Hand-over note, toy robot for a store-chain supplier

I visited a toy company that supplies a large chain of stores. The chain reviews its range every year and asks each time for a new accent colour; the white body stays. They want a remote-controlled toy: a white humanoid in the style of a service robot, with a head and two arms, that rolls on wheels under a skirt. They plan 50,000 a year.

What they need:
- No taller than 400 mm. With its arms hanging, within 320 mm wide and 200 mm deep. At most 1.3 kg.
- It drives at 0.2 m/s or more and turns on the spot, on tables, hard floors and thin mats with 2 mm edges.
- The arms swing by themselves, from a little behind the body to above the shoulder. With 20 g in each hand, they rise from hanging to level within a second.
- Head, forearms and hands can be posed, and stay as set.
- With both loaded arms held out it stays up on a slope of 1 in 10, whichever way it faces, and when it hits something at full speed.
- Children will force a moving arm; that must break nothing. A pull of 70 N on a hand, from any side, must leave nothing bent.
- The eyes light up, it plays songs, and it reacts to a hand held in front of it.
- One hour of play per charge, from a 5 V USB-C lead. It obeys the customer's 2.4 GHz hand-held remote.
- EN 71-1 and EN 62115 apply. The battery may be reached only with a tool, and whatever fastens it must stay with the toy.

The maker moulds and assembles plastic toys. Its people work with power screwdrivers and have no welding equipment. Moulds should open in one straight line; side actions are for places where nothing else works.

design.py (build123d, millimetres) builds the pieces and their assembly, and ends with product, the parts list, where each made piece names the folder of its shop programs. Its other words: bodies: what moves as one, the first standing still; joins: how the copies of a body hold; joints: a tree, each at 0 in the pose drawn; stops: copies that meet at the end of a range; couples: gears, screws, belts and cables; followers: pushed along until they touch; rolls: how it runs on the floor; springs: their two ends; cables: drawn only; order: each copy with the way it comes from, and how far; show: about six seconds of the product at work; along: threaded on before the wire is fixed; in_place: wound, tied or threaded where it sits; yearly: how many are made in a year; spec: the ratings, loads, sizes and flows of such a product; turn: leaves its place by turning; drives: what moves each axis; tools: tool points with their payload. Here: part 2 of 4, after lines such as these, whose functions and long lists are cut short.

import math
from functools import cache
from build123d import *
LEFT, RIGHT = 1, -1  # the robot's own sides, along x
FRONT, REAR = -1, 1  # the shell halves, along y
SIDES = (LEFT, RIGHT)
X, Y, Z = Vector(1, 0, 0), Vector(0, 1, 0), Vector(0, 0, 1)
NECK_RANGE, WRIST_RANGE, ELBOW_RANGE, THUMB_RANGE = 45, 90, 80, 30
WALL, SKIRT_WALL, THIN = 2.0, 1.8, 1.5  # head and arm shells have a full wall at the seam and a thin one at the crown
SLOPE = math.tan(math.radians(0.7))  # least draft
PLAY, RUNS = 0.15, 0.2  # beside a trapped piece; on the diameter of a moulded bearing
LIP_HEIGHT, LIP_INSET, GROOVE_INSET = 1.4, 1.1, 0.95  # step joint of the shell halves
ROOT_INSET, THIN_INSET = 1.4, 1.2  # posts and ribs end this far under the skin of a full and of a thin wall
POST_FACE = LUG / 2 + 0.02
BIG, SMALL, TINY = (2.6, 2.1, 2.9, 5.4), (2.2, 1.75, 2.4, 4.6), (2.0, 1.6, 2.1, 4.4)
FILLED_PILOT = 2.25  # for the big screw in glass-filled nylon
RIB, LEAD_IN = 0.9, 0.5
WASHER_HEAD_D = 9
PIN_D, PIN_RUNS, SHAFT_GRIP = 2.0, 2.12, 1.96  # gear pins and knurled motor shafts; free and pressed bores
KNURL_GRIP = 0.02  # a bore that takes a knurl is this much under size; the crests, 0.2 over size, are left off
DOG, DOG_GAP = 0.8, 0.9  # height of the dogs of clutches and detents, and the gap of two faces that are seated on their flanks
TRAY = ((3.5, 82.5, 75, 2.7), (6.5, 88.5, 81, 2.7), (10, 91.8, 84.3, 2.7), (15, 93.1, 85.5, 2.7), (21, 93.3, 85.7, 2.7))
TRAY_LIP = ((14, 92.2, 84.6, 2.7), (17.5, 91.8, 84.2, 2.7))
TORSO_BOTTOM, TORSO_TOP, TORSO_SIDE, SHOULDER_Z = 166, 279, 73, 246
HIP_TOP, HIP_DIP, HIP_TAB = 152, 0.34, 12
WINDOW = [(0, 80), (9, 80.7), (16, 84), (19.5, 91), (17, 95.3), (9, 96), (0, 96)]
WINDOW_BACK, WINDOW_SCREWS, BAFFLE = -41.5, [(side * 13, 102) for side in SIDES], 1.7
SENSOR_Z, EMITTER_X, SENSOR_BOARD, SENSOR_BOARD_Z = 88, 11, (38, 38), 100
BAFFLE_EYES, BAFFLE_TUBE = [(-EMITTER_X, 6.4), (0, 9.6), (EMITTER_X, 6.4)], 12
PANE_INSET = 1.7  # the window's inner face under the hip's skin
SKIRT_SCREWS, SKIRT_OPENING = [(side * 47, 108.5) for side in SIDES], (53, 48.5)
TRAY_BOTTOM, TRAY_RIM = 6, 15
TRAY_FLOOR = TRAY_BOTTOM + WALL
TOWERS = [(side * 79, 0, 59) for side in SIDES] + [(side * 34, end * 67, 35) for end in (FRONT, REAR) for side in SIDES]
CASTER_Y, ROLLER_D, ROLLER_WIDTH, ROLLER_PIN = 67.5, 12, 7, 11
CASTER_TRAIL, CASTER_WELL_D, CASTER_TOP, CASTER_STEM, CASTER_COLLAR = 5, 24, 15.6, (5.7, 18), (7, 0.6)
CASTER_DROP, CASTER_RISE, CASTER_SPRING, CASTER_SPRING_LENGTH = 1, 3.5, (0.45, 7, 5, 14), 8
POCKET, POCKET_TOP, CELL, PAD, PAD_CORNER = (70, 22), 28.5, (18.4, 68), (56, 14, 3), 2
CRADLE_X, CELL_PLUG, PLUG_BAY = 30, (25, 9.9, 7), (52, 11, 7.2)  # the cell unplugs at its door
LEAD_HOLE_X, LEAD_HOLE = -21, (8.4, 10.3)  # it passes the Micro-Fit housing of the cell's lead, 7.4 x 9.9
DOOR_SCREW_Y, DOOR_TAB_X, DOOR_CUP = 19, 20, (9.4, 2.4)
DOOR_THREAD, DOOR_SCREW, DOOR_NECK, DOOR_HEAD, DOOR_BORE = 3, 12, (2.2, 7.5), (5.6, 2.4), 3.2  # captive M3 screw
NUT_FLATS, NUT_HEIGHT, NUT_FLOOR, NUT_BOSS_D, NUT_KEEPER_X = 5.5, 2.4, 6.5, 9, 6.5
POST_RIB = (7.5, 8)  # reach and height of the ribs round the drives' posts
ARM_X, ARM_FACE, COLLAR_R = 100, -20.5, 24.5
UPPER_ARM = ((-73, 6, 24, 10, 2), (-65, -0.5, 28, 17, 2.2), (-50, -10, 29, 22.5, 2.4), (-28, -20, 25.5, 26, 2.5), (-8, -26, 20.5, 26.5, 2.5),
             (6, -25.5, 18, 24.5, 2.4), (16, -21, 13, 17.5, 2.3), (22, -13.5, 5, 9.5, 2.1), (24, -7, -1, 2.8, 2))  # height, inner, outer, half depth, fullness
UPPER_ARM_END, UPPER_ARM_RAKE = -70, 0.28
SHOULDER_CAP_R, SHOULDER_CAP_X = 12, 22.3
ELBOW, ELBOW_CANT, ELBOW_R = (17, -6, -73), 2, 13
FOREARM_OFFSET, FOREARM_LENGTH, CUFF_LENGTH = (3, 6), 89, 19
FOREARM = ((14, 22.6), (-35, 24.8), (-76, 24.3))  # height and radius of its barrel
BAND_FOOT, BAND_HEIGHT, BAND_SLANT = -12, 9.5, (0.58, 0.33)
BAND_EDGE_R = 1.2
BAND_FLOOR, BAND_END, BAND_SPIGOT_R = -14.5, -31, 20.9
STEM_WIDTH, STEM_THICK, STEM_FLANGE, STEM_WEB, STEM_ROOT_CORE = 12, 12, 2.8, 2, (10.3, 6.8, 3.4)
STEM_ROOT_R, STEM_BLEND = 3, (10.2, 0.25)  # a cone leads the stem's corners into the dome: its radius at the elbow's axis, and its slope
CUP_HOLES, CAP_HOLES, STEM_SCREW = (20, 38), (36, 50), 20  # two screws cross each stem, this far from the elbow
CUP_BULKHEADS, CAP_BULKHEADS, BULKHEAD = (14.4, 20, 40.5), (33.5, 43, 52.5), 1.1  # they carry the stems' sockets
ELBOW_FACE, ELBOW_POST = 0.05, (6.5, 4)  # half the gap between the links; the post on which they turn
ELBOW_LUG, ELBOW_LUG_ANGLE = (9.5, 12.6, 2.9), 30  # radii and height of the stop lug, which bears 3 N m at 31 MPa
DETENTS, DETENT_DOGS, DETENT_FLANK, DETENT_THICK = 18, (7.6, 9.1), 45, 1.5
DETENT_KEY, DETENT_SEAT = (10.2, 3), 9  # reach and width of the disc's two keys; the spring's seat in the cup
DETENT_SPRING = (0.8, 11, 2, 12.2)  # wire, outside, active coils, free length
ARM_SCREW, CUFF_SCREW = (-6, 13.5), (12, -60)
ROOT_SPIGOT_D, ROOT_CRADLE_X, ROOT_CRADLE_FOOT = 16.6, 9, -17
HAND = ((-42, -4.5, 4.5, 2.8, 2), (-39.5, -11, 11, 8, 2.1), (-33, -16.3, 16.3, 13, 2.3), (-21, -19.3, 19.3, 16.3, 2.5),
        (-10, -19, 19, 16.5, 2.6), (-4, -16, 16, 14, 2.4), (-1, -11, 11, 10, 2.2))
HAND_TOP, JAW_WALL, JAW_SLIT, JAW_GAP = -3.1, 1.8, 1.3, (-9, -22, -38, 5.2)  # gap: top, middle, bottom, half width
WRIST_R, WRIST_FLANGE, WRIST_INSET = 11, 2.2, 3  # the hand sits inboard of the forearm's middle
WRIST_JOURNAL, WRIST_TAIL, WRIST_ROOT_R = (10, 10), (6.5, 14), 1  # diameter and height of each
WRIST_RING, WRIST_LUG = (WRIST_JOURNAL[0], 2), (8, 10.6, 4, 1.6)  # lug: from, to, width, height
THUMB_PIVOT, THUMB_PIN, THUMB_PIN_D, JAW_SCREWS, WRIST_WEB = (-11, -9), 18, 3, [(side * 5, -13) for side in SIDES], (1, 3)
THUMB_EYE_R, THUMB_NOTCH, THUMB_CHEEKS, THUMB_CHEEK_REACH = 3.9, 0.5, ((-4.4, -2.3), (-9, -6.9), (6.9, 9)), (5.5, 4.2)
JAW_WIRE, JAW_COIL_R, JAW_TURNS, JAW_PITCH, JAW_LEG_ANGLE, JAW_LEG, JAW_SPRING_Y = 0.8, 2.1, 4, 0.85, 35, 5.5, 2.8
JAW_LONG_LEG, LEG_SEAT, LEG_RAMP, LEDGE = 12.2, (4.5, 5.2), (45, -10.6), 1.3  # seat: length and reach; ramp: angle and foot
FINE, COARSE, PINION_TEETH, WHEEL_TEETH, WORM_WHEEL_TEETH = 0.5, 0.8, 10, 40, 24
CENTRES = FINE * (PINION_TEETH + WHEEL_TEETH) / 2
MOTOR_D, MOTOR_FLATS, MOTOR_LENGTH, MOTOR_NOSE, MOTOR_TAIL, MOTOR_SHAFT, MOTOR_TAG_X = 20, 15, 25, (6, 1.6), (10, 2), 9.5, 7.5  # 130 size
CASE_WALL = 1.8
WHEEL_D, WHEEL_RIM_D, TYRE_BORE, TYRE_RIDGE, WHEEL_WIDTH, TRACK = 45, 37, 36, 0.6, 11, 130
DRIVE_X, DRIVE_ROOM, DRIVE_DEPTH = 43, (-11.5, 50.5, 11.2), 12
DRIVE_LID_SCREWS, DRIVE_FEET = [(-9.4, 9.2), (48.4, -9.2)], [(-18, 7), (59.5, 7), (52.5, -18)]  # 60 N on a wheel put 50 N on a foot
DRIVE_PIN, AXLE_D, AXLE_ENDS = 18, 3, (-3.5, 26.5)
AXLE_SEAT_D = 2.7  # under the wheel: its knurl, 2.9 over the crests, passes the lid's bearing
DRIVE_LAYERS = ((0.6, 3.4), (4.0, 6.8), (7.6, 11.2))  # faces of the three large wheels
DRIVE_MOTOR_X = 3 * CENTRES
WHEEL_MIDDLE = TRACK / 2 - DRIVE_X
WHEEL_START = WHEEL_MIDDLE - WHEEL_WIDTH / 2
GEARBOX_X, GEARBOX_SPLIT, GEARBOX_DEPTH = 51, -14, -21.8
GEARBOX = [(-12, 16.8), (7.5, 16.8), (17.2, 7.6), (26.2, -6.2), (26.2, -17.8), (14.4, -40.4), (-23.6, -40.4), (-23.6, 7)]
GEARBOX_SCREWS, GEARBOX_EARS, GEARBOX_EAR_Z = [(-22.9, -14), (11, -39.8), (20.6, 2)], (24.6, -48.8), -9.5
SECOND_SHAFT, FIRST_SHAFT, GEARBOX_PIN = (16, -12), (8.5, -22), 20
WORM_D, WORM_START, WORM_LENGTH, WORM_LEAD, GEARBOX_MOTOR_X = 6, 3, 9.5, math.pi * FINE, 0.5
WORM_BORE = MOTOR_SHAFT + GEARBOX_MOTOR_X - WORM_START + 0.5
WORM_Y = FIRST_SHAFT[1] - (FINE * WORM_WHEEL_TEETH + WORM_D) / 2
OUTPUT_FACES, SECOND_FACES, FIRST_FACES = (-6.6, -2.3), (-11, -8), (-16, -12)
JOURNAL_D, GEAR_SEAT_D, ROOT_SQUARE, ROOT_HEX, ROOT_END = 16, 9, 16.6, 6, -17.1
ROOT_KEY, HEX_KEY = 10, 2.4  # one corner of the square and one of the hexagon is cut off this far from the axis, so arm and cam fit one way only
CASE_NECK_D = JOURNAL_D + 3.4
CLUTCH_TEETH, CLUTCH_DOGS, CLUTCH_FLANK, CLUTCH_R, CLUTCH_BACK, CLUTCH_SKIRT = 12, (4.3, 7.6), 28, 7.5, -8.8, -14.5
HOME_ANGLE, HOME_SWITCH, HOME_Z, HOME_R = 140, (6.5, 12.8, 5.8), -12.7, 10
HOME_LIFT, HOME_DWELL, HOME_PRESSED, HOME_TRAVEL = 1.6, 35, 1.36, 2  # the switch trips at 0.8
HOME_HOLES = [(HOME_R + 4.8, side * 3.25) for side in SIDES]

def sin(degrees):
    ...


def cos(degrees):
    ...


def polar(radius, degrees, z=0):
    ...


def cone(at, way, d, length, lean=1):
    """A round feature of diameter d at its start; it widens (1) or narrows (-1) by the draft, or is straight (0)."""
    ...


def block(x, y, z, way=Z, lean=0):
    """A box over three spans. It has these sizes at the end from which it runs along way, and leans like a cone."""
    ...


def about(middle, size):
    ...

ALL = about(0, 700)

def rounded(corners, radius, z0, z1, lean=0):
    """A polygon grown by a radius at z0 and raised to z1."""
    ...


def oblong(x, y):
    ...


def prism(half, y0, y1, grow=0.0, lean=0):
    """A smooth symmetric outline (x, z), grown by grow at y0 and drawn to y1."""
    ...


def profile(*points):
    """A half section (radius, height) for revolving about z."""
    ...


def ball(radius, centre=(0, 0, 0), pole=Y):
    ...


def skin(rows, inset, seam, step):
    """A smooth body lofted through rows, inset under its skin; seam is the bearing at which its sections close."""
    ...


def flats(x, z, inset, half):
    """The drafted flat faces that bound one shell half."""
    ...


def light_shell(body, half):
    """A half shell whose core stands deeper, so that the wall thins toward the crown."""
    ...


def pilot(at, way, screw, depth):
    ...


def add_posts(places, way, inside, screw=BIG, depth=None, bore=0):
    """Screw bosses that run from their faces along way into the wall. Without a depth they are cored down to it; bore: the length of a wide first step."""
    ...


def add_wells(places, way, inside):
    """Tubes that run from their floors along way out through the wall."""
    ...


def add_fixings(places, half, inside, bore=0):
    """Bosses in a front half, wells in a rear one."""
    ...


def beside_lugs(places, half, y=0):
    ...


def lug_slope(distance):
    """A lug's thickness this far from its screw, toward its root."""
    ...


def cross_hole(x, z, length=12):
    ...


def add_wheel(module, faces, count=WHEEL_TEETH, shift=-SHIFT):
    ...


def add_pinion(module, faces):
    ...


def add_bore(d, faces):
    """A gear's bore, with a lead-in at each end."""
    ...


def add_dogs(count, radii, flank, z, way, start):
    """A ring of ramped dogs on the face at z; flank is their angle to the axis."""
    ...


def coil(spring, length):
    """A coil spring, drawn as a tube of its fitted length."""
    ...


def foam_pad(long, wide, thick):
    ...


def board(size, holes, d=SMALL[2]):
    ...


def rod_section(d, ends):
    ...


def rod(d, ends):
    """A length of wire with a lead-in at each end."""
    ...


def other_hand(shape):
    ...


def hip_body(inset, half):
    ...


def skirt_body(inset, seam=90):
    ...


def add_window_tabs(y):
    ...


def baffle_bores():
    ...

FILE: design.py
def make_sensor_baffle():
    with BuildPart() as part:
        add([cone((x, WINDOW_BACK, SENSOR_Z), -Y, d + 2.4, BAFFLE_TUBE, -1) for x, d in BAFFLE_EYES])
        add([block((side * 5, side * 8), (WINDOW_BACK, WINDOW_BACK - BAFFLE_TUBE), about(SENSOR_Z, 5), -Y, -1) for side in SIDES])
        add(hip_body(PANE_INSET + 0.02, FRONT), mode=Mode.INTERSECT)
        add(prism(WINDOW, WINDOW_BACK, WINDOW_BACK + BAFFLE))
        add_window_tabs((WINDOW_BACK, WINDOW_BACK + BAFFLE))
        add(baffle_bores(), mode=Mode.SUBTRACT)
    return part.part


SENSOR_BOARD_HOLES = [(x, z - SENSOR_BOARD_Z) for x, z in WINDOW_SCREWS]


def make_sensor_board():
    return board(SENSOR_BOARD, SENSOR_BOARD_HOLES, BIG[2])


# ---------------------------------------------------------------- base, about the floor under it


def skirt_opening():
    """The hole under the hip; a tongue stays on each side to carry a lug."""
    ovals = [Wire([Edge.make_ellipse(*(r + grow for r in SKIRT_OPENING), Plane((0, 0, z)))]) for z, grow in ((60, 0.5), (115, -0.5))]
    return Solid.make_loft(ovals, ruled=True).cut(*(block((x - math.copysign(7, x), 2 * x), about(0, 16), (55, 120), Z, 1) for x, _ in SKIRT_SCREWS))


def make_skirt():
    with BuildPart() as part:
        add(skirt_body(0) & block(ALL, ALL, (TRAY_RIM, HIP_TOP)))
        add([block(about(x, 9), lug_slope(14), (z - 14, z + 4.5), Z, -1) for x, z in SKIRT_SCREWS])
        add(skirt_body(SKIRT_WALL), mode=Mode.SUBTRACT)
        add(skirt_opening(), mode=Mode.SUBTRACT)
        add([cross_hole(x, z) for x, z in SKIRT_SCREWS], mode=Mode.SUBTRACT)
        add_posts(TOWERS, Z, skirt_body(ROOT_INSET))
    return part.part


def tray_body(inset):
    return skin(TRAY, inset, 90, 3) & block(ALL, ALL, (TRAY_BOTTOM + inset, HIP_TOP))


def turned_for(side):
    return Rot(0, 0, 90 - 90 * side)


def on_axle(side):
    return turned_for(side) * Location(Plane((DRIVE_X, 0, WHEEL_D / 2), x_dir=Y, z_dir=X))


DRIVE_SEATS = [(on_axle(side) * Pos(x, -POST_FACE, z)).position for side in SIDES for x, z in DRIVE_FEET]
CASTER_CEILING = {FRONT: CASTER_TOP, REAR: CASTER_TOP - CASTER_COLLAR[1] + CASTER_RISE}
CASTER_BOSS_TOP = {FRONT: CASTER_TOP + CASTER_STEM[1] - 2 * PLAY, REAR: CASTER_TOP + CASTER_STEM[1] - CASTER_DROP}
DOOR_SEAT = TRAY_BOTTOM + DOOR_CUP[1]
NUT_SEAT = Vector(0, DOOR_SCREW_Y, DOOR_SEAT + WALL + NUT_FLOOR)
NUT_KEEPER = NUT_SEAT + (NUT_KEEPER_X, 0, NUT_HEIGHT + 0.1)  # a screw whose washer reaches over the nut


def cell_pocket(grow):
    return block(about(0, POCKET[0] + 2 * grow), about(0, POCKET[1] + 2 * grow), (TRAY_FLOOR, POCKET_TOP + grow), Z, -1)


def plug_bay(grow):
    long, wide, high = PLUG_BAY
    return block(about(0, long + 2 * grow), about(0, wide + 2 * grow), (POCKET_TOP - 0.5, POCKET_TOP + high + grow), Z, -1)


def caster_well(end, grow):
    top = CASTER_CEILING[end] + grow
    return cone((0, end * CASTER_Y, top), -Z, CASTER_WELL_D + 2 * grow, top - TRAY_BOTTOM + (0.5 if grow < WALL else -1.8))


def caster_bore(end, grow):
    """The stem's bearing; the rear one widens to the seat of its spring."""
    top = CASTER_BOSS_TOP[end]
    stem = CASTER_STEM[0] - 2 * SLOPE * (top - CASTER_TOP - CASTER_RISE * (end == REAR))
    bore = cone((0, end * CASTER_Y, top), -Z, stem + RUNS + 2 * grow, top - CASTER_CEILING[end] - grow / 2)
    seat = cone((0, end * CASTER_Y, CASTER_TOP + CASTER_SPRING_LENGTH + grow), -Z, CASTER_SPRING[1] + 0.6 + 2 * grow, CASTER_SPRING_LENGTH - CASTER_RISE + 1)
    return [bore, seat] if end == REAR else [bore]


def door_outline(grow, z):
    plate = block(about(0, POCKET[0] + 2 + 2 * grow), about(0, POCKET[1] + 2 + 2 * grow), z)
    return plate.fuse(block(about(0, 11 + 2 * grow), (0, DOOR_SCREW_Y + 5.5 + grow), z))


def door_cup(grow, higher=0.0):
    return cone((0, DOOR_SCREW_Y, TRAY_FLOOR), Z, DOOR_CUP[0] + 2 * grow, DOOR_CUP[1] + higher, -1)


def door_slots():
    return [block(about(side * DOOR_TAB_X, 8.6), (-POCKET[1] / 2 + 1, -POCKET[1] / 2 - 2.8), (TRAY_BOTTOM - 1, TRAY_FLOOR + 2.6), Z, -1) for side in SIDES]


def add_nut_pocket():
    """The screw's bore, and over it the hexagon that keeps the nut from turning."""
    add(cone(NUT_SEAT, -Z, DOOR_BORE, NUT_FLOOR), mode=Mode.SUBTRACT)
    with BuildSketch(Plane(NUT_SEAT)) as hexagon:
        RegularPolygon((NUT_FLATS + PLAY) / 2, 6, major_radius=False)
    extrude(hexagon.sketch, amount=NUT_KEEPER.Z - NUT_SEAT.Z, taper=-1, mode=Mode.SUBTRACT)


def make_tray():
    with BuildPart() as part:
        add(tray_body(0) & block(ALL, ALL, (0, TRAY_RIM)))
        add(skin(TRAY_LIP, 0, 90, 3))
        add(skin(TRAY, WALL + 0.3, 90, 3) & block(ALL, ALL, (TRAY_FLOOR, HIP_TOP)), mode=Mode.SUBTRACT)
        floor = block(ALL, ALL, (TRAY_BOTTOM + 1, HIP_TOP))
        add_wells(TOWERS, -Z, floor)
        reach, high = POST_RIB[0], (TRAY_FLOOR + POST_RIB[1], TRAY_FLOOR - 0.5)
        add([block(about(at.X, 2 * reach), about(at.Y, 1.2), high, -Z, 1) for at in DRIVE_SEATS])
        add([block(about(at.X, 1.2), (at.Y, at.Y + math.copysign(reach, at.Y)), high, -Z, 1) for at in DRIVE_SEATS])
        add_posts(DRIVE_SEATS, -Z, floor, BIG, 13)
        for end in (FRONT, REAR):
            add([caster_well(end, WALL), *caster_bore(end, CASE_WALL)])
            add([caster_well(end, 0), *caster_bore(end, 0)], mode=Mode.SUBTRACT)
        add([cell_pocket(WALL + 0.2), plug_bay(WALL), block(about(0, 15), (POCKET[1] / 2, DOOR_SCREW_Y + 7.5), (TRAY_FLOOR, TRAY_FLOOR + WALL))])
        add([door_cup(WALL, CASE_WALL), cone(NUT_KEEPER - X * NUT_KEEPER_X, -Z, NUT_BOSS_D, NUT_KEEPER.Z - DOOR_SEAT)])
        add_posts([NUT_KEEPER], -Z, floor, BIG, 8.3)
        add([cell_pocket(0), plug_bay(0), door_outline(0, (TRAY_BOTTOM - 1, TRAY_FLOOR)), door_cup(0.3)], mode=Mode.SUBTRACT)
        add_nut_pocket()
        add(door_slots(), mode=Mode.SUBTRACT)
        cell_z = POCKET_TOP - CELL[0] / 2
        cradles = [block(about(side * CRADLE_X, 1.2), about(0, POCKET[1] + 1), (cell_z + 0.5, POCKET_TOP + 0.5), Z, 1) for side in SIDES]
        add([rib - cone((-POCKET[0] / 2, 0, cell_z), X, CELL[0] + 0.2, POCKET[0], 0) for rib in cradles])
        add(block(about(LEAD_HOLE_X, LEAD_HOLE[0]), about(0, LEAD_HOLE[1]), about(POCKET_TOP + PLUG_BAY[2], 3 * WALL)), mode=Mode.SUBTRACT)
        with BuildSketch(Plane.XY.offset(TRAY_BOTTOM)):
            with GridLocations(TRACK, 0, 2, 1):
                RectangleRounded(WHEEL_WIDTH + 3, 38, 2)
        extrude(amount=WALL, mode=Mode.SUBTRACT)
    return part.part


def door_thread():
    """Tapped M3: the screw's thread is wound through it once, and its neck then hangs in it."""
    return cone((0, DOOR_SCREW_Y, DOOR_SEAT), Z, DOOR_THREAD, WALL, 0)


def make_battery_door():
    with BuildPart() as part:
        add(door_outline(-0.2, (TRAY_BOTTOM, TRAY_FLOOR)))
        for side in SIDES:
            add(block(about(side * DOOR_TAB_X, 8), (-POCKET[1] / 2 + 0.8, -POCKET[1] / 2 - 0.8), (TRAY_FLOOR, TRAY_FLOOR + 1)))
            add(block(about(side * DOOR_TAB_X, 8), (-POCKET[1] / 2 + 0.8, -POCKET[1] / 2 - 4.4), (TRAY_FLOOR + 0.1, TRAY_FLOOR + 1.6)))
        add(door_cup(0))
        add([cone((0, DOOR_SCREW_Y, DOOR_SEAT), -Z, DOOR_HEAD[0] + 0.6, DOOR_CUP[1]), door_thread()], mode=Mode.SUBTRACT)
    return part.part


def make_cell_pad():
    return foam_pad(*PAD)


CHEEK = (ROLLER_WIDTH / 2 + 0.2, ROLLER_WIDTH / 2 + 2)
CASTER_BRIDGE = (CASTER_TOP - CASTER_COLLAR[1] - WALL, CASTER_TOP - CASTER_COLLAR[1])


def make_caster_fork():
    with BuildPart() as part:
        add(block(about(0, 2 * CHEEK[1] + 0.3), (-4.5, CASTER_TRAIL + 3.5), CASTER_BRIDGE))
        add([block((side * CHEEK[0], side * (CHEEK[1] + 0.1)), about(CASTER_TRAIL, 6.6), (CASTER_BRIDGE[0], ROLLER_D / 2 - 3), -Z, -1) for side in SIDES])
        add([cone((0, 0, CASTER_BRIDGE[1]), Z, *CASTER_COLLAR, 0), cone((0, 0, CASTER_TOP), Z, *CASTER_STEM, -1)])
        add(pilot((0, 0, CASTER_TOP + CASTER_STEM[1]), -Z, BIG, CASTER_STEM[1] + CASTER_COLLAR[1]), mode=Mode.SUBTRACT)
        add(cone((-10, CASTER_TRAIL, ROLLER_D / 2), X, PIN_D - KNURL_GRIP, 20, 0), mode=Mode.SUBTRACT)
    return part.part


def make_caster_spring():
    return coil(CASTER_SPRING, CASTER_SPRING_LENGTH)


def make_roller_pin():  # knurled in one cheek
    return rod(PIN_D, about(0, ROLLER_PIN))


def make_caster_roller():
    r, w = ROLLER_D / 2, ROLLER_WIDTH / 2
    half = [((PIN_D + RUNS) / 2, w), (2.3, w), (2.45, 0.9), (r - 1.8, 0.9), (r - 1.6, w - 0.3), (r - 0.6, w - 0.3), (r - 0.1, w - 1.2)]
    with BuildPart() as part:
        revolve(profile(*half, (r, 0), *((x, -z) for x, z in half[::-1])), Axis.Z)
    return part.part


# ---------------------------------------------------------------- wheel drive


def motor_outline(grow, z0, z1, lean=0):
    """The room of a motor's can: round, with two flats."""
    way = Z if z1 > z0 else -Z
    return cone((0, 0, z0), way, MOTOR_D + 2 * grow, abs(z1 - z0), lean) & block(about(0, 40), about(0, MOTOR_FLATS + 2 * grow), (z0, z1), way, lean)


DRIVE_OUTLINE = oblong((DRIVE_ROOM[0] + 1, DRIVE_ROOM[1] - 1), about(0, 2 * DRIVE_ROOM[2] - 2))
DRIVE_MOTOR_END = -MOTOR_NOSE[1] - MOTOR_LENGTH - 0.05
DRIVE_PIN_Z = (DRIVE_DEPTH - DRIVE_PIN) / 2


def drive_room(grow):
    chamber = rounded(DRIVE_OUTLINE, 1 + grow, -grow, DRIVE_DEPTH, 1)
    return chamber.fuse(Pos(DRIVE_MOTOR_X, 0) * motor_outline(0.05 + grow, DRIVE_MOTOR_END - grow, 0.5, 1))


def foot_hole(x, z):
    return cone((x, -3, z), Y, BIG[2], 6, 0)


def make_drive_case():
    with BuildPart() as part:
        add(drive_room(CASE_WALL))
        for x, z in DRIVE_FEET:
            add(block((x + math.copysign(3.6, x), x - math.copysign(7, x)), lug_slope(-4), (z - 4, DRIVE_DEPTH), Z, 1))
        add([cone((x, 0, DRIVE_PIN_Z - 1.8), Z, d, -DRIVE_PIN_Z + 1) for x, d in ((0, 6), (CENTRES, 4.8), (2 * CENTRES, 4.8))])
        add(drive_room(0), mode=Mode.SUBTRACT)
        add([cone((x, y, DRIVE_DEPTH), -Z, SMALL[3], DRIVE_DEPTH + 0.5) for x, y in DRIVE_LID_SCREWS])
        add([pilot((x, y, DRIVE_DEPTH), -Z, SMALL, 8) for x, y in DRIVE_LID_SCREWS], mode=Mode.SUBTRACT)
        add([cone((x, 0, low - 0.15), -Z, 3.9, low) for x, (low, _) in zip((2 * CENTRES, CENTRES), DRIVE_LAYERS)])
        add([cone((x, 0, DRIVE_PIN_Z - PLAY), Z, PIN_D + 0.02, 8) for x in (CENTRES, 2 * CENTRES)], mode=Mode.SUBTRACT)
        add(cone((0, 0, AXLE_ENDS[0] - 0.1), Z, AXLE_D + 0.12, 4), mode=Mode.SUBTRACT)
        add([cone((DRIVE_MOTOR_X, 0, DRIVE_MOTOR_END + 1), -Z, MOTOR_TAIL[0] + 0.2, 4, 0),
             block(about(DRIVE_MOTOR_X, 2 * MOTOR_TAG_X + 3), about(0, 3), (DRIVE_MOTOR_END + 1, DRIVE_MOTOR_END - 3))], mode=Mode.SUBTRACT)
        add([foot_hole(x, z) for x, z in DRIVE_FEET], mode=Mode.SUBTRACT)
    return part.part


def make_drive_lid():
    top = DRIVE_DEPTH + CASE_WALL
    with BuildPart() as part:
        add(rounded(DRIVE_OUTLINE, 1.15 + CASE_WALL, DRIVE_DEPTH, top))
        add([cone((x, 0, top), Z, d, 2.5, 0) for x, d in ((0, 6.4), (CENTRES, 4.8), (2 * CENTRES, 4.8))])
        add(cone((2 * CENTRES, 0, DRIVE_LAYERS[1][1] + 0.55), Z, 4.6, DRIVE_DEPTH - DRIVE_LAYERS[1][1]))
        add(cone((0, 0, DRIVE_LAYERS[2][1] + 0.15), Z, 6.4, 1, 0))
        add([cone((DRIVE_MOTOR_X + 3.5, up * 5.2, 0.05), Z, 3, DRIVE_DEPTH + 0.5) for up in (1, -1)])  # hold the motor and its plate in their pocket
        add([cone((x, 0, DRIVE_PIN_Z + DRIVE_PIN + PLAY), -Z, PIN_D + 0.02, 8.5) for x in (CENTRES, 2 * CENTRES)], mode=Mode.SUBTRACT)
        add(cone((0, 0, top + 2.5), -Z, AXLE_D + 0.12, 6), mode=Mode.SUBTRACT)
        add([cone((x, y, DRIVE_DEPTH), Z, SMALL[2], WALL, 0) for x, y in DRIVE_LID_SCREWS], mode=Mode.SUBTRACT)
    return part.part


def make_motor_plate():
    """It centres the motor's nose in the mouth of the drafted pocket, and so keeps the pinion in mesh."""
    with BuildPart() as part:
        add(motor_outline(SLOPE * MOTOR_LENGTH + 0.02, 0, MOTOR_NOSE[1]))
        Cylinder(MOTOR_NOSE[0] / 2 + 0.03, 2 * MOTOR_NOSE[1], mode=Mode.SUBTRACT)
    return part.part


def make_motor_pinion():
    faces = (DRIVE_LAYERS[0][0] - 0.2, DRIVE_LAYERS[0][1] + 1.6)
    with BuildPart() as part:
        add_pinion(FINE, faces)
        add_bore(SHAFT_GRIP, faces)
    return part.part


DRIVE_GEAR_LENGTH = DRIVE_LAYERS[1][1] + 0.4 - DRIVE_LAYERS[0][0]


def drive_gear(layer, length):
    low, high = DRIVE_LAYERS[layer]
    with BuildPart() as part:
        add_wheel(FINE, (low, high))
        add_pinion(FINE, (high, low + length))
        add_bore(PIN_RUNS, (low, low + length))
    return part.part


def make_first_drive_gear():
    return drive_gear(0, DRIVE_GEAR_LENGTH)


def make_second_drive_gear():
    return drive_gear(1, DRIVE_DEPTH - 0.15 - DRIVE_LAYERS[1][0])


def make_axle_gear():
    with BuildPart() as part:
        add_wheel(FINE, DRIVE_LAYERS[2])
        add_bore(AXLE_D - KNURL_GRIP, DRIVE_LAYERS[2])
    return part.part


WHEEL_HUB = (WHEEL_START, WHEEL_START + 8)


def axle_section():
    step = [(AXLE_D / 2, WHEEL_START - 0.3), (AXLE_SEAT_D / 2, WHEEL_START)]
    return rod_section(AXLE_D, AXLE_ENDS)[:3] + step + rod_section(AXLE_SEAT_D, AXLE_ENDS)[3:]


def make_axle():  # knurled under its gear and its wheel
    with BuildPart() as part:
        revolve(profile(*axle_section()), Axis.Z)
    return part.part


def tyre_seat(d):
    """The rim's outline, with the ridge that keeps the tyre on."""
    r, half = d / 2, WHEEL_WIDTH / 2
    side = [(r - 2 * SLOPE * half, half), (r, 1.6), (r + TYRE_RIDGE, 0.6)]
    return [(x, WHEEL_MIDDLE - z) for x, z in side] + [(x, WHEEL_MIDDLE + z) for x, z in side[::-1]]


def make_wheel():
    r, low, high = WHEEL_RIM_D / 2, WHEEL_START, WHEEL_START + WHEEL_WIDTH
    with BuildPart() as part:
        revolve(profile((0, low), *tyre_seat(WHEEL_RIM_D), (r - 1.6, high), (r - 1.75, low + WALL), (3.5, low + WALL), (3.35, WHEEL_HUB[1]), (0, WHEEL_HUB[1])), Axis.Z)
        with PolarLocations(0, 6):
            add(block((3, r - 1), about(0, 1.2), (low + WALL, low + WALL + 5), Z, -1))
        add_bore(AXLE_SEAT_D - KNURL_GRIP, WHEEL_HUB)
    return part.part


def make_tyre():  # drawn as moulded, before it is stretched on
    outer, low, high = WHEEL_D / 2, WHEEL_START, WHEEL_START + WHEEL_WIDTH
    with BuildPart() as part:
        revolve(profile((outer - 1.2, low), (outer - 0.15, low + 1.2), (outer, WHEEL_MIDDLE), (outer - 0.15, high - 1.2), (outer - 1.2, high), *tyre_seat(TYRE_BORE)[::-1]), Axis.Z)
        with PolarLocations(0, 24):
            add([block((outer - 0.8, outer + 1), about(0, 1.6), z) for z in ((low, low + 2.8), (high - 2.8, high))], mode=Mode.SUBTRACT)
    return part.part


# ---------------------------------------------------------------- shoulder drive

ON_WORM = Plane((0, WORM_Y, GEARBOX_SPLIT), x_dir=Y, z_dir=X)
GEARBOX_PIN_Z = 0.5 - GEARBOX_PIN
JOURNAL_END = TORSO_SIDE + 0.3 - GEARBOX_X

def gearbox_room(floor, grow):
    return rounded(GEARBOX, 1 + grow, GEARBOX_SPLIT, floor + math.copysign(grow, floor - GEARBOX_SPLIT), -1)


def motor_seats():
    """Half bores for the motor's bosses, and a slit for its tags."""
    tail = GEARBOX_MOTOR_X - MOTOR_LENGTH
    return [ON_WORM * cone((0, 0, GEARBOX_MOTOR_X), Z, MOTOR_NOSE[0] + 0.06, 2, 0), ON_WORM * cone((0, 0, tail + 1), -Z, MOTOR_TAIL[0] + 0.06, 4, 0),
            block((tail + 1, tail - 3), about(WORM_Y, 2 * MOTOR_TAG_X + 3), about(GEARBOX_SPLIT, 2.4))]


def gearbox_half(floor):
    way = Z if floor > GEARBOX_SPLIT else -Z
    depth = abs(floor - GEARBOX_SPLIT) + 0.5
    with BuildPart() as part:
        add(gearbox_room(floor, CASE_WALL))
        add(gearbox_room(floor, 0), mode=Mode.SUBTRACT)
        add([cone((x, y, GEARBOX_SPLIT), way, SMALL[3], depth) for x, y in GEARBOX_SCREWS])
        add(block((GEARBOX_MOTOR_X + 0.15, GEARBOX_MOTOR_X + 1.25), (WORM_Y - 11, WORM_Y + 5), (GEARBOX_SPLIT, GEARBOX_SPLIT + way.Z * depth), way, 1))
        add(block(about(-12, 1.2), about(WORM_Y, 12), (GEARBOX_SPLIT + way.Z * (MOTOR_FLATS / 2 + 0.03), GEARBOX_SPLIT + way.Z * depth), way, 1))
        add(motor_seats(), mode=Mode.SUBTRACT)
    return part.part


def journal_d(z):
    return JOURNAL_D - 2 * SLOPE * (JOURNAL_END - z)


def make_shoulder_case():
    with BuildPart() as part:
        add(gearbox_half(-WALL))
        add(cone((0, 0, JOURNAL_END - PLAY), -Z, CASE_NECK_D, JOURNAL_END + 1))
        add(cone((0, 0, -WALL), Z, journal_d(-WALL) + RUNS, 30), mode=Mode.SUBTRACT)
        add([cone((*at, -1), Z, 4.8, 3, 0) for at in (FIRST_SHAFT, SECOND_SHAFT)])
        add(cone((*FIRST_SHAFT, SECOND_FACES[1] + 0.55), Z, 4.6, 6))
        add([cone((*at, GEARBOX_PIN_Z + GEARBOX_PIN + PLAY), -Z, PIN_D + 0.02, 9) for at in (FIRST_SHAFT, SECOND_SHAFT)], mode=Mode.SUBTRACT)
        add([pilot((x, y, GEARBOX_SPLIT), Z, SMALL, 9) for x, y in GEARBOX_SCREWS], mode=Mode.SUBTRACT)
        for y in GEARBOX_EARS:
            add(block(lug_slope(GEARBOX_EAR_Z - GEARBOX_SPLIT), (y + math.copysign(3.6, y), y - math.copysign(6.2, y)), (GEARBOX_SPLIT, -1), Z, -1))
            add(cone((-3, y, GEARBOX_EAR_Z), X, BIG[2], 6, 0), mode=Mode.SUBTRACT)
    return part.part


HOME_SEATS = [(Rot(0, 0, HOME_ANGLE) * Pos(x, y, HOME_Z - HOME_SWITCH[2] / 2)).position for x, y in HOME_HOLES]
HOME_LEAD, HOME_LEAD_D = (-19.5, 2), 7.6  # it passes the switch's ZH plug, 6 x 3.4


def make_shoulder_lid():
    with BuildPart() as part:
        add(gearbox_half(GEARBOX_DEPTH))
        for at, z in ((FIRST_SHAFT, FIRST_FACES[0] - 0.15), (SECOND_SHAFT, SECOND_FACES[0] - 0.15)):
            add(cone((*at, z), -Z, 4.6, z - GEARBOX_DEPTH + 0.5))
            add(cone((*at, GEARBOX_PIN_Z - PLAY), Z, PIN_D + 0.02, 9), mode=Mode.SUBTRACT)
        add([cone(at, -Z, TINY[3], at.Z - GEARBOX_DEPTH + 0.5) for at in HOME_SEATS])
        add([pilot(at, -Z, TINY, 6) for at in HOME_SEATS], mode=Mode.SUBTRACT)
        add([cone((x, y, GEARBOX_DEPTH - CASE_WALL), Z, SMALL[2], 10) for x, y in GEARBOX_SCREWS], mode=Mode.SUBTRACT)
        add(cone((*HOME_LEAD, GEARBOX_DEPTH), -Z, HOME_LEAD_D, WALL, 0), mode=Mode.SUBTRACT)
    return part.part


def make_worm():
    root, tip = WORM_D / 2 - 1.25 * FINE, WORM_D / 2 + FINE

    def width(r):  # half that of the groove, with room for a straight-toothed wheel
        return WORM_LEAD / 4 + 0.05 + (r - WORM_D / 2) * math.tan(math.radians(20))

    section = profile((root, -width(root)), (tip + 0.1, -width(tip + 0.1)), (tip + 0.1, width(tip + 0.1)), (root, width(root)))
    groove = Solid.sweep(section, Wire([Edge.make_helix(WORM_LEAD, WORM_LEAD, WORM_D / 2)]), is_frenet=True)
    with BuildPart() as part:
        revolve(profile((0, 0), (root - 0.1, 0), (tip, 0.9), (tip, WORM_LENGTH - 0.9), (root - 0.1, WORM_LENGTH), (0, WORM_LENGTH)).rotate(Axis.Z, 45), Axis.Z)
        for turn in range(-1, math.ceil(WORM_LENGTH / WORM_LEAD) + 1):
            add(groove.moved(Pos(0, 0, turn * WORM_LEAD)), mode=Mode.SUBTRACT, clean=False)
        add(cone((0, 0, 0), Z, SHAFT_GRIP, WORM_BORE, 0), mode=Mode.SUBTRACT, clean=False)
    return part.part


def make_worm_wheel():
    top = SECOND_FACES[1] + 0.4
    with BuildPart() as part:
        add_wheel(FINE, FIRST_FACES, WORM_WHEEL_TEETH, 0)
        add_pinion(FINE, (FIRST_FACES[1], top))
        add_bore(PIN_RUNS, (FIRST_FACES[0], top))
    return part.part


def make_shoulder_idler():
    top = -WALL - 0.15
    with BuildPart() as part:
        add_wheel(FINE, SECOND_FACES)
        add_pinion(COARSE, (SECOND_FACES[1], top))
        add_bore(PIN_RUNS, (SECOND_FACES[0], top))
    return part.part


def make_shoulder_gear():
    low, high = OUTPUT_FACES
    hub = high - DOG_GAP
    with BuildPart() as part:
        add_wheel(COARSE, OUTPUT_FACES)
        revolve(profile((0, high), (0, hub), (7.9, hub), (8, high - 2.2), (12.6, high - 2.2), (12.8, high)), Axis.Z, mode=Mode.SUBTRACT)
        add_dogs(CLUTCH_TEETH, CLUTCH_DOGS, CLUTCH_FLANK, hub, 1, 0)
        add(cone((0, 0, low), Z, GEAR_SEAT_D + RUNS - 0.1, high - low), mode=Mode.SUBTRACT)
    return part.part


def keyed_hexagon(grow, z0, z1, turn, lean):
    """A hexagon whose corner at turn is cut off."""
    outlines = []
    for z, more in ((z0, grow), (z1, grow + lean * SLOPE * abs(z1 - z0))):
        r, key = (ROOT_HEX / 2 + more) / cos(30), HEX_KEY + more
        flat = [polar(key, turn, z) + polar((r - key) / math.tan(math.radians(30)), turn + hand * 90) for hand in (-1, 1)]
        outlines.append(Wire.make_polygon(flat + [polar(r, turn + 60 * k, z) for k in range(1, 6)]))
    return Solid.make_loft(outlines, ruled=True)


def make_clutch_plate():
    """It turns with the root, passes the spring's force on to the gear, and is the cam of the home switch."""
    face, lobe = OUTPUT_FACES[0], CLUTCH_R + HOME_LIFT
    ramp = HOME_DWELL + math.degrees(math.acos(CLUTCH_R / lobe))
    with BuildPart() as part:
        with BuildSketch(Plane.XY.offset(face)):
            with BuildLine():
                CenterArc((0, 0), lobe, -HOME_DWELL, 2 * HOME_DWELL)
                CenterArc((0, 0), CLUTCH_R, ramp, 360 - 2 * ramp)
                for hand in (-1, 1):
                    Line(polar(lobe, hand * HOME_DWELL), polar(CLUTCH_R, hand * ramp))
            make_face()
        extrude(amount=face - CLUTCH_SKIRT, dir=-Z, taper=math.degrees(math.atan(SLOPE)))
        add(cone((0, 0, CLUTCH_BACK), -Z, 2 * CLUTCH_R - 4, 6), mode=Mode.SUBTRACT)
        add(keyed_hexagon(RUNS / 2, face, CLUTCH_BACK, 0, 0), mode=Mode.SUBTRACT)
    return part.part


ROOT_FLANGE = ARM_X + ARM_FACE + WALL + 0.18 - GEARBOX_X
ROOT_TIP = ARM_X + ROOT_CRADLE_X + 2 - GEARBOX_X


def root_square(grow, z0, z1):
    half = (ROOT_SQUARE + 2 * SLOPE * (z0 - JOURNAL_END)) + 2 * grow
    return block(about(0, half), about(0, half), (z0, z1), Z, 1)


def keyed_square(grow, z0, z1):
    """The square stands on a corner, and its upper corner is cut off."""
    return root_square(grow, z0, z1).rotate(Axis.Z, 45) & block(ALL, (-ROOT_SQUARE, ROOT_KEY + SLOPE * (z0 - JOURNAL_END) + grow), (z0, z1), Z, 1)


def root_core():
    return Solid.revolve(profile((0, ROOT_TIP), (6.55, ROOT_TIP), (5.5, 0.5), (2.4, -0.5), (2.3, -4.4), (0, -4.4)), 360, Axis.Z)


def root_spigot():
    return cone((0, 0, ROOT_FLANGE), Z, ROOT_SPIGOT_D, ROOT_TIP - ROOT_FLANGE, -1)


def make_arm_root():
    seat_end = OUTPUT_FACES[0] + 0.4
    with BuildPart() as part:
        add([cone((0, 0, ROOT_FLANGE), Z, 26, WALL, 0), root_spigot()])
        add(keyed_square(0, JOURNAL_END, ROOT_FLANGE))
        add(cone((0, 0, JOURNAL_END), -Z, JOURNAL_D, JOURNAL_END - OUTPUT_FACES[1], -1))
        add(cone((0, 0, OUTPUT_FACES[1]), -Z, GEAR_SEAT_D, OUTPUT_FACES[1] - seat_end, -1))
        add_dogs(CLUTCH_TEETH, CLUTCH_DOGS, CLUTCH_FLANK, OUTPUT_FACES[1], -1, HOME_ANGLE + 180 / CLUTCH_TEETH)
        add(keyed_hexagon(0, seat_end, ROOT_END, HOME_ANGLE, -1))
        add([root_core(), pilot((0, 0, ROOT_END), Z, BIG, 10)], mode=Mode.SUBTRACT)
    return part.part


def make_shoulder_collar():
    low, high = JOURNAL_END, ARM_X + ARM_FACE - 0.05 - GEARBOX_X
    with BuildPart() as part:
        revolve(profile((0, high), (COLLAR_R - 2.6, high), (COLLAR_R - 1.2, high - 0.8), (COLLAR_R - 0.3, high - 2.6), (COLLAR_R, low), (COLLAR_R - 1.8, low),
                        (COLLAR_R - 2.2, high - 3), (COLLAR_R - 3.4, high - WALL), (0, high - WALL)), Axis.Z)
        add(block(about(0, ROOT_SQUARE + 3.2), about(0, ROOT_SQUARE + 3.2), (low, high - 1), Z, 1))
        add(root_square(0.08, low, high), mode=Mode.SUBTRACT)
    return part.part


# ---------------------------------------------------------------- arms


def at_elbow(side):
    return Pos(side * ELBOW[0], *ELBOW[1:]) * Rot(0, side * ELBOW_CANT, 0)


STEM_HOLE, STEM_FACE = STEM_WIDTH / 2 + 0.1, STEM_THICK / 2 + 0.02
CUP_IN_ARM = at_elbow(LEFT) * Location(Plane((0, 0, 0), x_dir=Z, z_dir=-X))
CAP_IN_FOREARM = Location(Plane(-Vector(FOREARM_OFFSET), x_dir=-Z, z_dir=X))
ROOT_IN_ARM = Plane((GEARBOX_X - ARM_X, 0, 0), x_dir=Y, z_dir=X)
ARM_JOINT_Y = -8


def stem_fixings(link, holes, half):
    return [(link * Pos(x, half * STEM_FACE, STEM_HOLE)).position for x in holes]


def upper_arm_fixings(half):
    return [(ARM_SCREW[0], ARM_JOINT_Y, ARM_SCREW[1]), *stem_fixings(CUP_IN_ARM, CUP_HOLES, half)]


def forearm_fixings(half):
    return [*beside_lugs([CUFF_SCREW], half), *stem_fixings(CAP_IN_FOREARM, CAP_HOLES, half)]


@cache
def upper_arm_body(inset, half):
    body = skin(UPPER_ARM, inset, -90 * half, 4.5) & flats((ARM_FACE, 60), (-90, 60), inset, half)
    r, x = SHOULDER_CAP_R - inset, SHOULDER_CAP_X - inset
    cap = profile((0, 11), (r + 1.5, 11), (r - 1, x - 2 + inset / 3), (r - 3.5 + inset / 2, x - 0.7), (0, x))
    return body.fuse(Plane((0, 0, 0), x_dir=-Y * half, z_dir=X) * Solid.revolve(cap, 360, Axis.Z))


def above_arm_end(half):
    corners = [(-half * 14, UPPER_ARM_END - 14 * UPPER_ARM_RAKE), (half * 40, UPPER_ARM_END + 40 * UPPER_ARM_RAKE), (half * 40, 40), (-half * 14, 40)]
    return Solid.extrude(Face(Wire.make_polygon([(-50, y, z) for y, z in corners])), X * 100)


def upper_arm_openings(half):
    """The seat of the root's square, and the room of the elbow ball."""
    square = ROOT_IN_ARM * keyed_square(0, ROOT_FLANGE - 3.5, ROOT_FLANGE + 1)
    r = ELBOW_R + 0.8
    with BuildPart() as room:
        with BuildSketch(Plane.XY):
            with BuildLine():
                TangentArc((0, -r), (r, 0), tangent=(1, 0))
                Polyline((r, 0), (r + 0.15, 1 - ELBOW[1]), (0, 1 - ELBOW[1]), (0, -r))
            make_face()
        revolve(axis=Axis.Y)
    lip = [block((ARM_FACE, ARM_FACE + WALL + 0.2), (0, -2), about(0, ROOT_SQUARE / cos(45) + 0.8))] if half == REAR else []
    return [square, *lip, Pos(ELBOW) * (room.part.solid().rotate(Axis.Y, 90) if half == FRONT else ball(r, pole=X))]


def add_stem_socket(link, bulkheads, inside):
    """Two walls on bulkheads hold the flanks of an elbow link's stem, so that its screws only clamp"""
    flanks, deep = (ELBOW_FACE - 0.02, STEM_WIDTH + 0.02), (STEM_FACE - LIP_HEIGHT - 0.3, -30)
    long = (bulkheads[0] - BULKHEAD / 2, bulkheads[-1] + BULKHEAD / 2)
    walls = [block(long, deep, (z, z + out * BULKHEAD), -Y, 1) for z, out in zip(flanks, (-1, 1))]
    ribs = [block(about(x, BULKHEAD), deep, about(0, 90), -Y, 1) for x in bulkheads]
    room = block((ELBOW_R, bulkheads[-1] + BIG[3]), (-STEM_FACE - 0.1, STEM_FACE), flanks, Y, 1)
    mouth = Solid.make_loft([Wire.make_polygon([(x, deep[0] + grow - LEAD_IN, z) for x, z in oblong((ELBOW_R, long[1] + 1), (flanks[0] - grow, flanks[1] + grow))])
                             for grow in (-0.2, 1)], ruled=True)
    add(inside & (link * walls[0].fuse(walls[1], *ribs).cut(room, mouth)))


def add_root_cradle(half, inside):
    rib = block(about(ROOT_CRADLE_X, BULKHEAD), (half * 0.1 - LIP_HEIGHT * (half == FRONT), half * 30), (ROOT_CRADLE_FOOT, 30), Y * half, 1)
    add(inside & (rib - ROOT_IN_ARM * root_spigot()))


@cache
def upper_arm_half(half):
    inside = upper_arm_body(THIN_INSET, half)
    with BuildPart() as part:
        add(light_shell(upper_arm_body, half))
        add(above_arm_end(half), mode=Mode.INTERSECT)
        add(upper_arm_openings(half), mode=Mode.SUBTRACT)
        add_root_cradle(half, inside)
        if half == FRONT:
            add_stem_socket(CUP_IN_ARM, CUP_BULKHEADS, inside)
        add_fixings(upper_arm_fixings(half), half, inside)
    return part.part


def make_left_upper_arm_front():
    return upper_arm_half(FRONT)


def make_left_upper_arm_rear():
    return upper_arm_half(REAR)


def make_right_upper_arm_front():
    return other_hand(upper_arm_half(FRONT))


def make_right_upper_arm_rear():
    return other_hand(upper_arm_half(REAR))


def stem_pockets(holes, half):
    """They core one side of a stem down to its web: a round one in its root, one up to the first screw and one between the screws. Each side has half of the screws' holes."""
    corner, clear = 1.5, BIG[3] / 2
    spans = [(ELBOW_R + 0.6, holes[0] - clear), (holes[0] + clear, holes[1] - clear)]
    between_flanges = (ELBOW_FACE + STEM_FLANGE + corner, STEM_WIDTH - STEM_FLANGE - corner)
    pockets = [Plane.XZ * rounded(oblong((start + corner, end - corner), between_flanges), corner, -half * STEM_WEB / 2, -half * 40, 1) for start, end in spans]
    x, z, d = STEM_ROOT_CORE
    return [cone((x, half * STEM_WEB / 2, z), Y * half, d, 40), *pockets, *(cone((hole, 0, STEM_HOLE), Y * half, BIG[2], 40) for hole in holes)]


def add_elbow_link(holes):
    """Links lie with their dome toward z and their stem along x: an I-beam that grows out of the dome, solid where the shell's screws clamp it."""
    end, (radius, slope) = holes[-1] + BIG[3] / 2 + 0.3, STEM_BLEND
    bar = block((2, end), about(0, STEM_THICK + 2 * SLOPE * STEM_HOLE), (ELBOW_FACE, STEM_WIDTH), Z, -1)
    add(bar & Solid.make_cone(radius, radius + slope * (end + 1), end + 1, Plane((0, 0, 0), x_dir=-Z, z_dir=X)))
    add(ball(ELBOW_R, pole=Y).rotate(Axis.Y, 180) & block(ALL, ALL, (ELBOW_FACE, ELBOW_R + 1)))
    fillet([edge for edge in faces().filter_by(GeomType.SPHERE).edges() if edge.center().Z > 1], STEM_ROOT_R)
    for half in (FRONT, REAR):
        add(stem_pockets(holes, half), mode=Mode.SUBTRACT)


def sector(radii, z, angle, middle):
    """A length of a ring."""
    section = profile((radii[0], z[0]), (radii[1], z[0]), (radii[1], z[1]), (radii[0], z[1]))
    return Solid.revolve(section, angle, Axis.Z).rotate(Axis.Z, middle - angle / 2)


def elbow_notch():
    """The cup's lug runs in it, and its ends stop the elbow. It lies in the cap's rim, opposite the stem."""
    return sector((ELBOW_LUG[0] - 0.25, ELBOW_R + 0.2), (-1, ELBOW_LUG[2] + 2 * ELBOW_FACE), ELBOW_RANGE + ELBOW_LUG_ANGLE + 0.2, 180)


ELBOW_HUB_D, DETENT_FACE = 8, DOG_GAP - ELBOW_FACE
DETENT_BACK = DETENT_FACE + DETENT_THICK


@cache
def make_left_elbow_cup():
    bore, hub = DETENT_DOGS[1] + 0.2, ELBOW_HUB_D / 2
    with BuildPart() as part:
        add_elbow_link(CUP_HOLES)
        revolve(profile((hub - 0.1, 0), (bore + 0.05, 0), (bore, 3.7), (7.2, 6.4), (5.8, DETENT_SEAT), (hub + 0.05, DETENT_SEAT)), Axis.Z, mode=Mode.SUBTRACT)
        add(cone((0, 0, ELBOW_FACE), -Z, ELBOW_POST[0] - 0.1, ELBOW_FACE + ELBOW_POST[1], -1))
        add(cone((0, 0, -ELBOW_POST[1]), Z, FILLED_PILOT, 13, -1), mode=Mode.SUBTRACT)
        with PolarLocations(0, 2):
            add(block((bore - 1, DETENT_KEY[0] + PLAY), about(0, DETENT_KEY[1] + RUNS + 0.05), (0, DETENT_BACK + DOG + 0.2), Z, -1), mode=Mode.SUBTRACT)
        add(sector(ELBOW_LUG[:2], (-ELBOW_LUG[2], 1), ELBOW_LUG_ANGLE, ELBOW_RANGE / 2))
    return part.part


def make_right_elbow_cup():
    with BuildPart() as part:
        add(make_left_elbow_cup())
        mirror(about=Plane.XZ, mode=Mode.REPLACE)
    return part.part


def make_elbow_cap():
    with BuildPart() as part:
        add_elbow_link(CAP_HOLES)
        add(block((9.5, -BAND_FLOOR), about(0, STEM_THICK + 3.4), (ELBOW_FACE, WALL)))  # holds the band down
        revolve(profile((5.9, 0), (DETENT_DOGS[0] - 0.2, 0), (DETENT_DOGS[0] - 0.3, 6.5), (6.1, 6.5)), Axis.Z, mode=Mode.SUBTRACT)
        add(cone((0, 0, ELBOW_POST[1] - 0.02), Z, WASHER_HEAD_D + 0.4, 10), mode=Mode.SUBTRACT)
        add(cone((0, 0, 0), Z, ELBOW_POST[0] - 0.1 + RUNS, ELBOW_POST[1], -1), mode=Mode.SUBTRACT)
        add_dogs(DETENTS, DETENT_DOGS, DETENT_FLANK, ELBOW_FACE, -1, 0)
        add(elbow_notch(), mode=Mode.SUBTRACT)
    return part.part


def make_detent_disc():  # keyed in the cup; its spring presses its dogs between those of the cap
    with BuildPart() as part:
        with BuildSketch(Plane.XY.offset(DETENT_FACE)):
            Circle(DETENT_DOGS[1] + 0.05)
            Rectangle(2 * DETENT_KEY[0], DETENT_KEY[1])
            Circle((ELBOW_HUB_D + RUNS) / 2, mode=Mode.SUBTRACT)
        extrude(amount=DETENT_THICK)
        add_dogs(DETENTS, DETENT_DOGS, DETENT_FLANK, DETENT_FACE, -1, 180 / DETENTS)
    return part.part


def make_detent_spring():
    return coil(DETENT_SPRING, DETENT_SEAT - DETENT_BACK)


@cache
def forearm_barrel(inset, half=FRONT):
    points = [Vector(r - inset, 0, z) for z, r in FOREARM]
    section = Face(Wire([Edge.make_three_point_arc(*points), *Wire.make_polygon([points[2], Z * points[2].Z, Z * points[0].Z, points[0]], close=False).edges()]))
    return Solid.revolve(section.rotate(Axis.Z, -90 * half), 360, Axis.Z)


def over_slant(z):
    """All that lies above the band's slanted plane, which crosses the forearm's axis at z."""
    return Plane((0, 0, z), z_dir=(-BAND_SLANT[0], -BAND_SLANT[1], 1)) * block(about(0, 200), about(0, 200), (0, 90))


def over_cuff(half):
    return flats(ALL, (CUFF_LENGTH - FOREARM_LENGTH + 0.03, 60), 0, half)


def band_spigot(grow=0.0):
    return cone((0, 0, BAND_END), Z, 2 * (BAND_SPIGOT_R + grow), 35)


@cache
def forearm_half(half):
    inside = forearm_barrel(THIN_INSET, half)
    with BuildPart() as part:
        add(light_shell(forearm_barrel, half))
        add(over_cuff(half), mode=Mode.INTERSECT)
        add(over_slant(BAND_FOOT - 0.05), mode=Mode.SUBTRACT)
        ring = block(about(0, 60), (half * 2, half * 30), about(BAND_END + 1, RIB), Y * half, 1)  # it centres the band
        add(inside & (ring - band_spigot(PLAY)))
        if half == FRONT:
            add_stem_socket(CAP_IN_FOREARM, CAP_BULKHEADS, inside)
        add_fixings(forearm_fixings(half), half, inside)
        if half == FRONT:  # styling line
            line = Plane((19, -12, -6), z_dir=(0.9, 0, -0.4)) * block(about(0, 120), about(0, 120), about(0, 0.7))
            add((line & block((0, 19), (-10, -30), (-60, 0))) - forearm_barrel(0.25), mode=Mode.SUBTRACT)
    return part.part


def make_left_forearm_front():
    return forearm_half(FRONT)


def make_left_forearm_rear():
    return forearm_half(REAR)


def make_right_forearm_front():
    return other_hand(forearm_half(FRONT))


def make_right_forearm_rear():
    return other_hand(forearm_half(REAR))


@cache
def make_left_elbow_band():
    inner = 2 * (BAND_SPIGOT_R - THIN)
    with BuildPart() as part:
        add(forearm_barrel(0.1) & over_slant(BAND_FOOT))
        add(band_spigot())
        add(over_slant(BAND_FOOT + BAND_HEIGHT), mode=Mode.SUBTRACT)
        fillet(part.faces().filter_by(GeomType.PLANE).sort_by(Axis.Z)[-1].edges(), BAND_EDGE_R)
        add(cone((0, 0, BAND_FLOOR), Z, inner + 1, 30), mode=Mode.SUBTRACT)
        add(cone((0, 0, BAND_FLOOR - THIN), -Z, inner - 0.2, 16), mode=Mode.SUBTRACT)
        add(CAP_IN_FOREARM * block(about(-BAND_FLOOR, 6), about(0, STEM_THICK + 0.4), (ELBOW_FACE - PLAY, STEM_WIDTH + PLAY)), mode=Mode.SUBTRACT)
    return part.part


def make_right_elbow_band():
    return other_hand(make_left_elbow_band())


CUFF_R, CUFF_GROOVES = FOREARM[2][1] + 0.5, (6.5, 10.5, 14.5)  # cuff and hand count from the cuff's lower face
CUFF_LUG_Z = FOREARM_LENGTH + CUFF_SCREW[1]
ON_WRIST = Pos(-WRIST_INSET, 0, 0)


def wrist_journal(grow, rise=0.0):
    """The journal's outline from its far end: a cone leads to the tail."""
    (journal, shoulder), (tail, top) = WRIST_JOURNAL, WRIST_TAIL
    r = journal / 2 - SLOPE * shoulder
    return [(r + grow, shoulder + rise), (tail / 2 + grow, shoulder + rise + r - tail / 2), (tail / 2 + grow - 0.03, top - 2 * PLAY * bool(grow))]


def make_cuff():
    def outer(z):
        return CUFF_R - 0.09 * (CUFF_LENGTH - z)

    ribs = [point for z in CUFF_GROOVES for point in ((outer(z - 0.9), z - 0.9), (outer(z) - 0.7, z), (outer(z + 0.9), z + 0.9))]
    bore, ring = (WRIST_JOURNAL[0] + RUNS) / 2 - 0.03, WRIST_RING[0] / 2 + 0.85 * WRIST_RING[1]
    top, wrist_axis = WRIST_TAIL[1] - 2 * PLAY, Axis(ON_WRIST.position, Z)
    with BuildPart() as part:
        revolve(profile((0, 0), (outer(0) - 3.5, 0), (outer(0) - 1, 1), (outer(3), 3), *ribs, (CUFF_R, CUFF_LENGTH - 0.6), (CUFF_R - 0.5, CUFF_LENGTH),
                        (CUFF_R - WALL, CUFF_LENGTH), (outer(4) - WALL, 4), (outer(0) - 4, 2.6), (0, 2.6)), Axis.Z)
        # the wrist's bearing, with the seat of its ring
        revolve(ON_WRIST * profile((0, 2), (WRIST_LUG[1] + 2.4, 2), (WRIST_LUG[1] + 1.9, 3.6), (ring + 1.6, 4.6), (bore + 2, 5.6), *wrist_journal(WALL, 1.1), (0, top)), wrist_axis)
        revolve(ON_WRIST * profile((0, 0), (ring, 0), (ring, 2.6), (bore, 2.6), *wrist_journal(RUNS / 2, 0.3), (0, top)), wrist_axis, mode=Mode.SUBTRACT)
        # the lug that the forearm's lower screw clamps, and ribs that centre the cuff
        add(block(about(CUFF_SCREW[0], 8), lug_slope(-4), (CUFF_LUG_Z + 4, 2), -Z, 1))
        with PolarLocations(0, 4, start_angle=45):
            add(block((19.6, CUFF_R - 2.75), about(0, 1.3), (CUFF_LENGTH + 3, 2), -Z, 1))
        add(cross_hole(CUFF_SCREW[0], CUFF_LUG_Z), mode=Mode.SUBTRACT)
        with BuildSketch(Plane(ON_WRIST)):  # the wrist's lug meets the ends of this groove a quarter turn each way
            Circle(WRIST_LUG[1] + 0.4)
            Circle(WRIST_LUG[0] - 0.2, mode=Mode.SUBTRACT)
            split(bisect_by=Plane.YZ.offset(-WRIST_LUG[2] / 2 - 0.03))
        extrude(amount=WRIST_LUG[3] + 0.25, mode=Mode.SUBTRACT)
    return part.part


def wrist_pilot():
    return pilot((0, 0, WRIST_TAIL[1]), -Z, BIG, WRIST_TAIL[1])


def leg_seat():
    """The ledge under the jaw spring's long leg, on the side of the web. As the thumb is pushed home the leg rides up its ramp, and so winds the spring."""
    (angle, foot), rise = LEG_RAMP, polar(1, JAW_LEG_ANGLE)
    under = Vector(THUMB_PIVOT) + polar(JAW_COIL_R + JAW_WIRE / 2, JAW_LEG_ANGLE - 90)
    start, end = under + rise * (JAW_LONG_LEG - LEG_SEAT[0]), under + rise * ((WRIST_WEB[0] + 0.5 - under.X) / rise.X)
    back = start + polar(LEDGE, (angle + JAW_LEG_ANGLE) / 2 - 90)
    nose, heel = (p - polar((p.Y - z) / sin(angle), angle) for p, z in ((start, foot + 0.5), (back, foot)))
    corners = [nose, Vector(nose.X, foot), heel, back, end + polar(LEDGE, JAW_LEG_ANGLE - 90), end, start]
    return Face(Wire.make_polygon([(p.X, WALL, p.Y) for p in corners[::-1]]))


def make_wrist():
    x, z = THUMB_PIVOT
    root = (WRIST_JOURNAL[0] / 2, 0)
    with BuildPart() as part:
        with BuildSketch(Plane.XZ) as section:
            Polygon((0, -WRIST_FLANGE - 0.6), (WRIST_R, -WRIST_FLANGE + 0.1), (WRIST_R, -0.4), root, *wrist_journal(0), (0, WRIST_TAIL[1]), align=None)
            fillet(section.vertices().sort_by_distance((*root, 0))[0], WRIST_ROOT_R)
        revolve(axis=Axis.Z)
        add(block((-WRIST_LUG[0], -WRIST_LUG[1]), about(0, WRIST_LUG[2]), (-1, WRIST_LUG[3])))
        with BuildSketch(Plane.XZ):  # the open thumb lies flat on the web's slanted edge
            top, foot = -WRIST_FLANGE + 0.3, x - THUMB_NOTCH / cos(THUMB_RANGE)
            Polygon((WRIST_WEB[1], top), (foot + (top - z) * math.tan(math.radians(THUMB_RANGE)), top), (foot, z), (x, z - THUMB_EYE_R), (WRIST_WEB[1], z - THUMB_EYE_R), align=None)
            with Locations(THUMB_PIVOT):
                Circle(THUMB_EYE_R)
        extrude(amount=WALL, both=True)
        add([block(about(sum(WRIST_WEB) / 2, WRIST_WEB[1] - WRIST_WEB[0] + 0.1), (0, half * 8), (-WRIST_FLANGE + 0.3, JAW_SCREWS[0][1] - 3), Y * half, -1) for half in (FRONT, REAR)])
        extrude(leg_seat(), amount=LEG_SEAT[1] - WALL, dir=Y, taper=1)
        add(cone((x, -WALL, z), Y, THUMB_PIN_D + PLAY, 2 * WALL, 0), mode=Mode.SUBTRACT)
        add([cone((0, y, height), X, SMALL[2], 4, 0) for y, height in JAW_SCREWS], mode=Mode.SUBTRACT)
        add(wrist_pilot(), mode=Mode.SUBTRACT)
    return part.part


@cache
def jaw_body(inset, way):
    return skin(HAND, inset, 90 + 90 * way, 3) & block((-way * 3, way * 30), about(0, 60), (-60, HAND_TOP - inset), X * way, -1)


def jaw_gap(way):
    """All that lies on the far side of one jaw's rim."""
    top, middle, bottom, wide = JAW_GAP
    with BuildPart() as gap:
        with BuildSketch(Plane.XZ):
            with BuildLine():
                ThreePointArc((way * JAW_SLIT, top), (way * wide, middle), (way * 0.03, bottom))
                Polyline((way * 0.03, bottom), (way * 0.03, -80), (-way * 40, -80), (-way * 40, 40), (way * JAW_SLIT, 40), (way * JAW_SLIT, top))
            make_face()
        extrude(amount=50, both=True)
    return gap.part.solid()
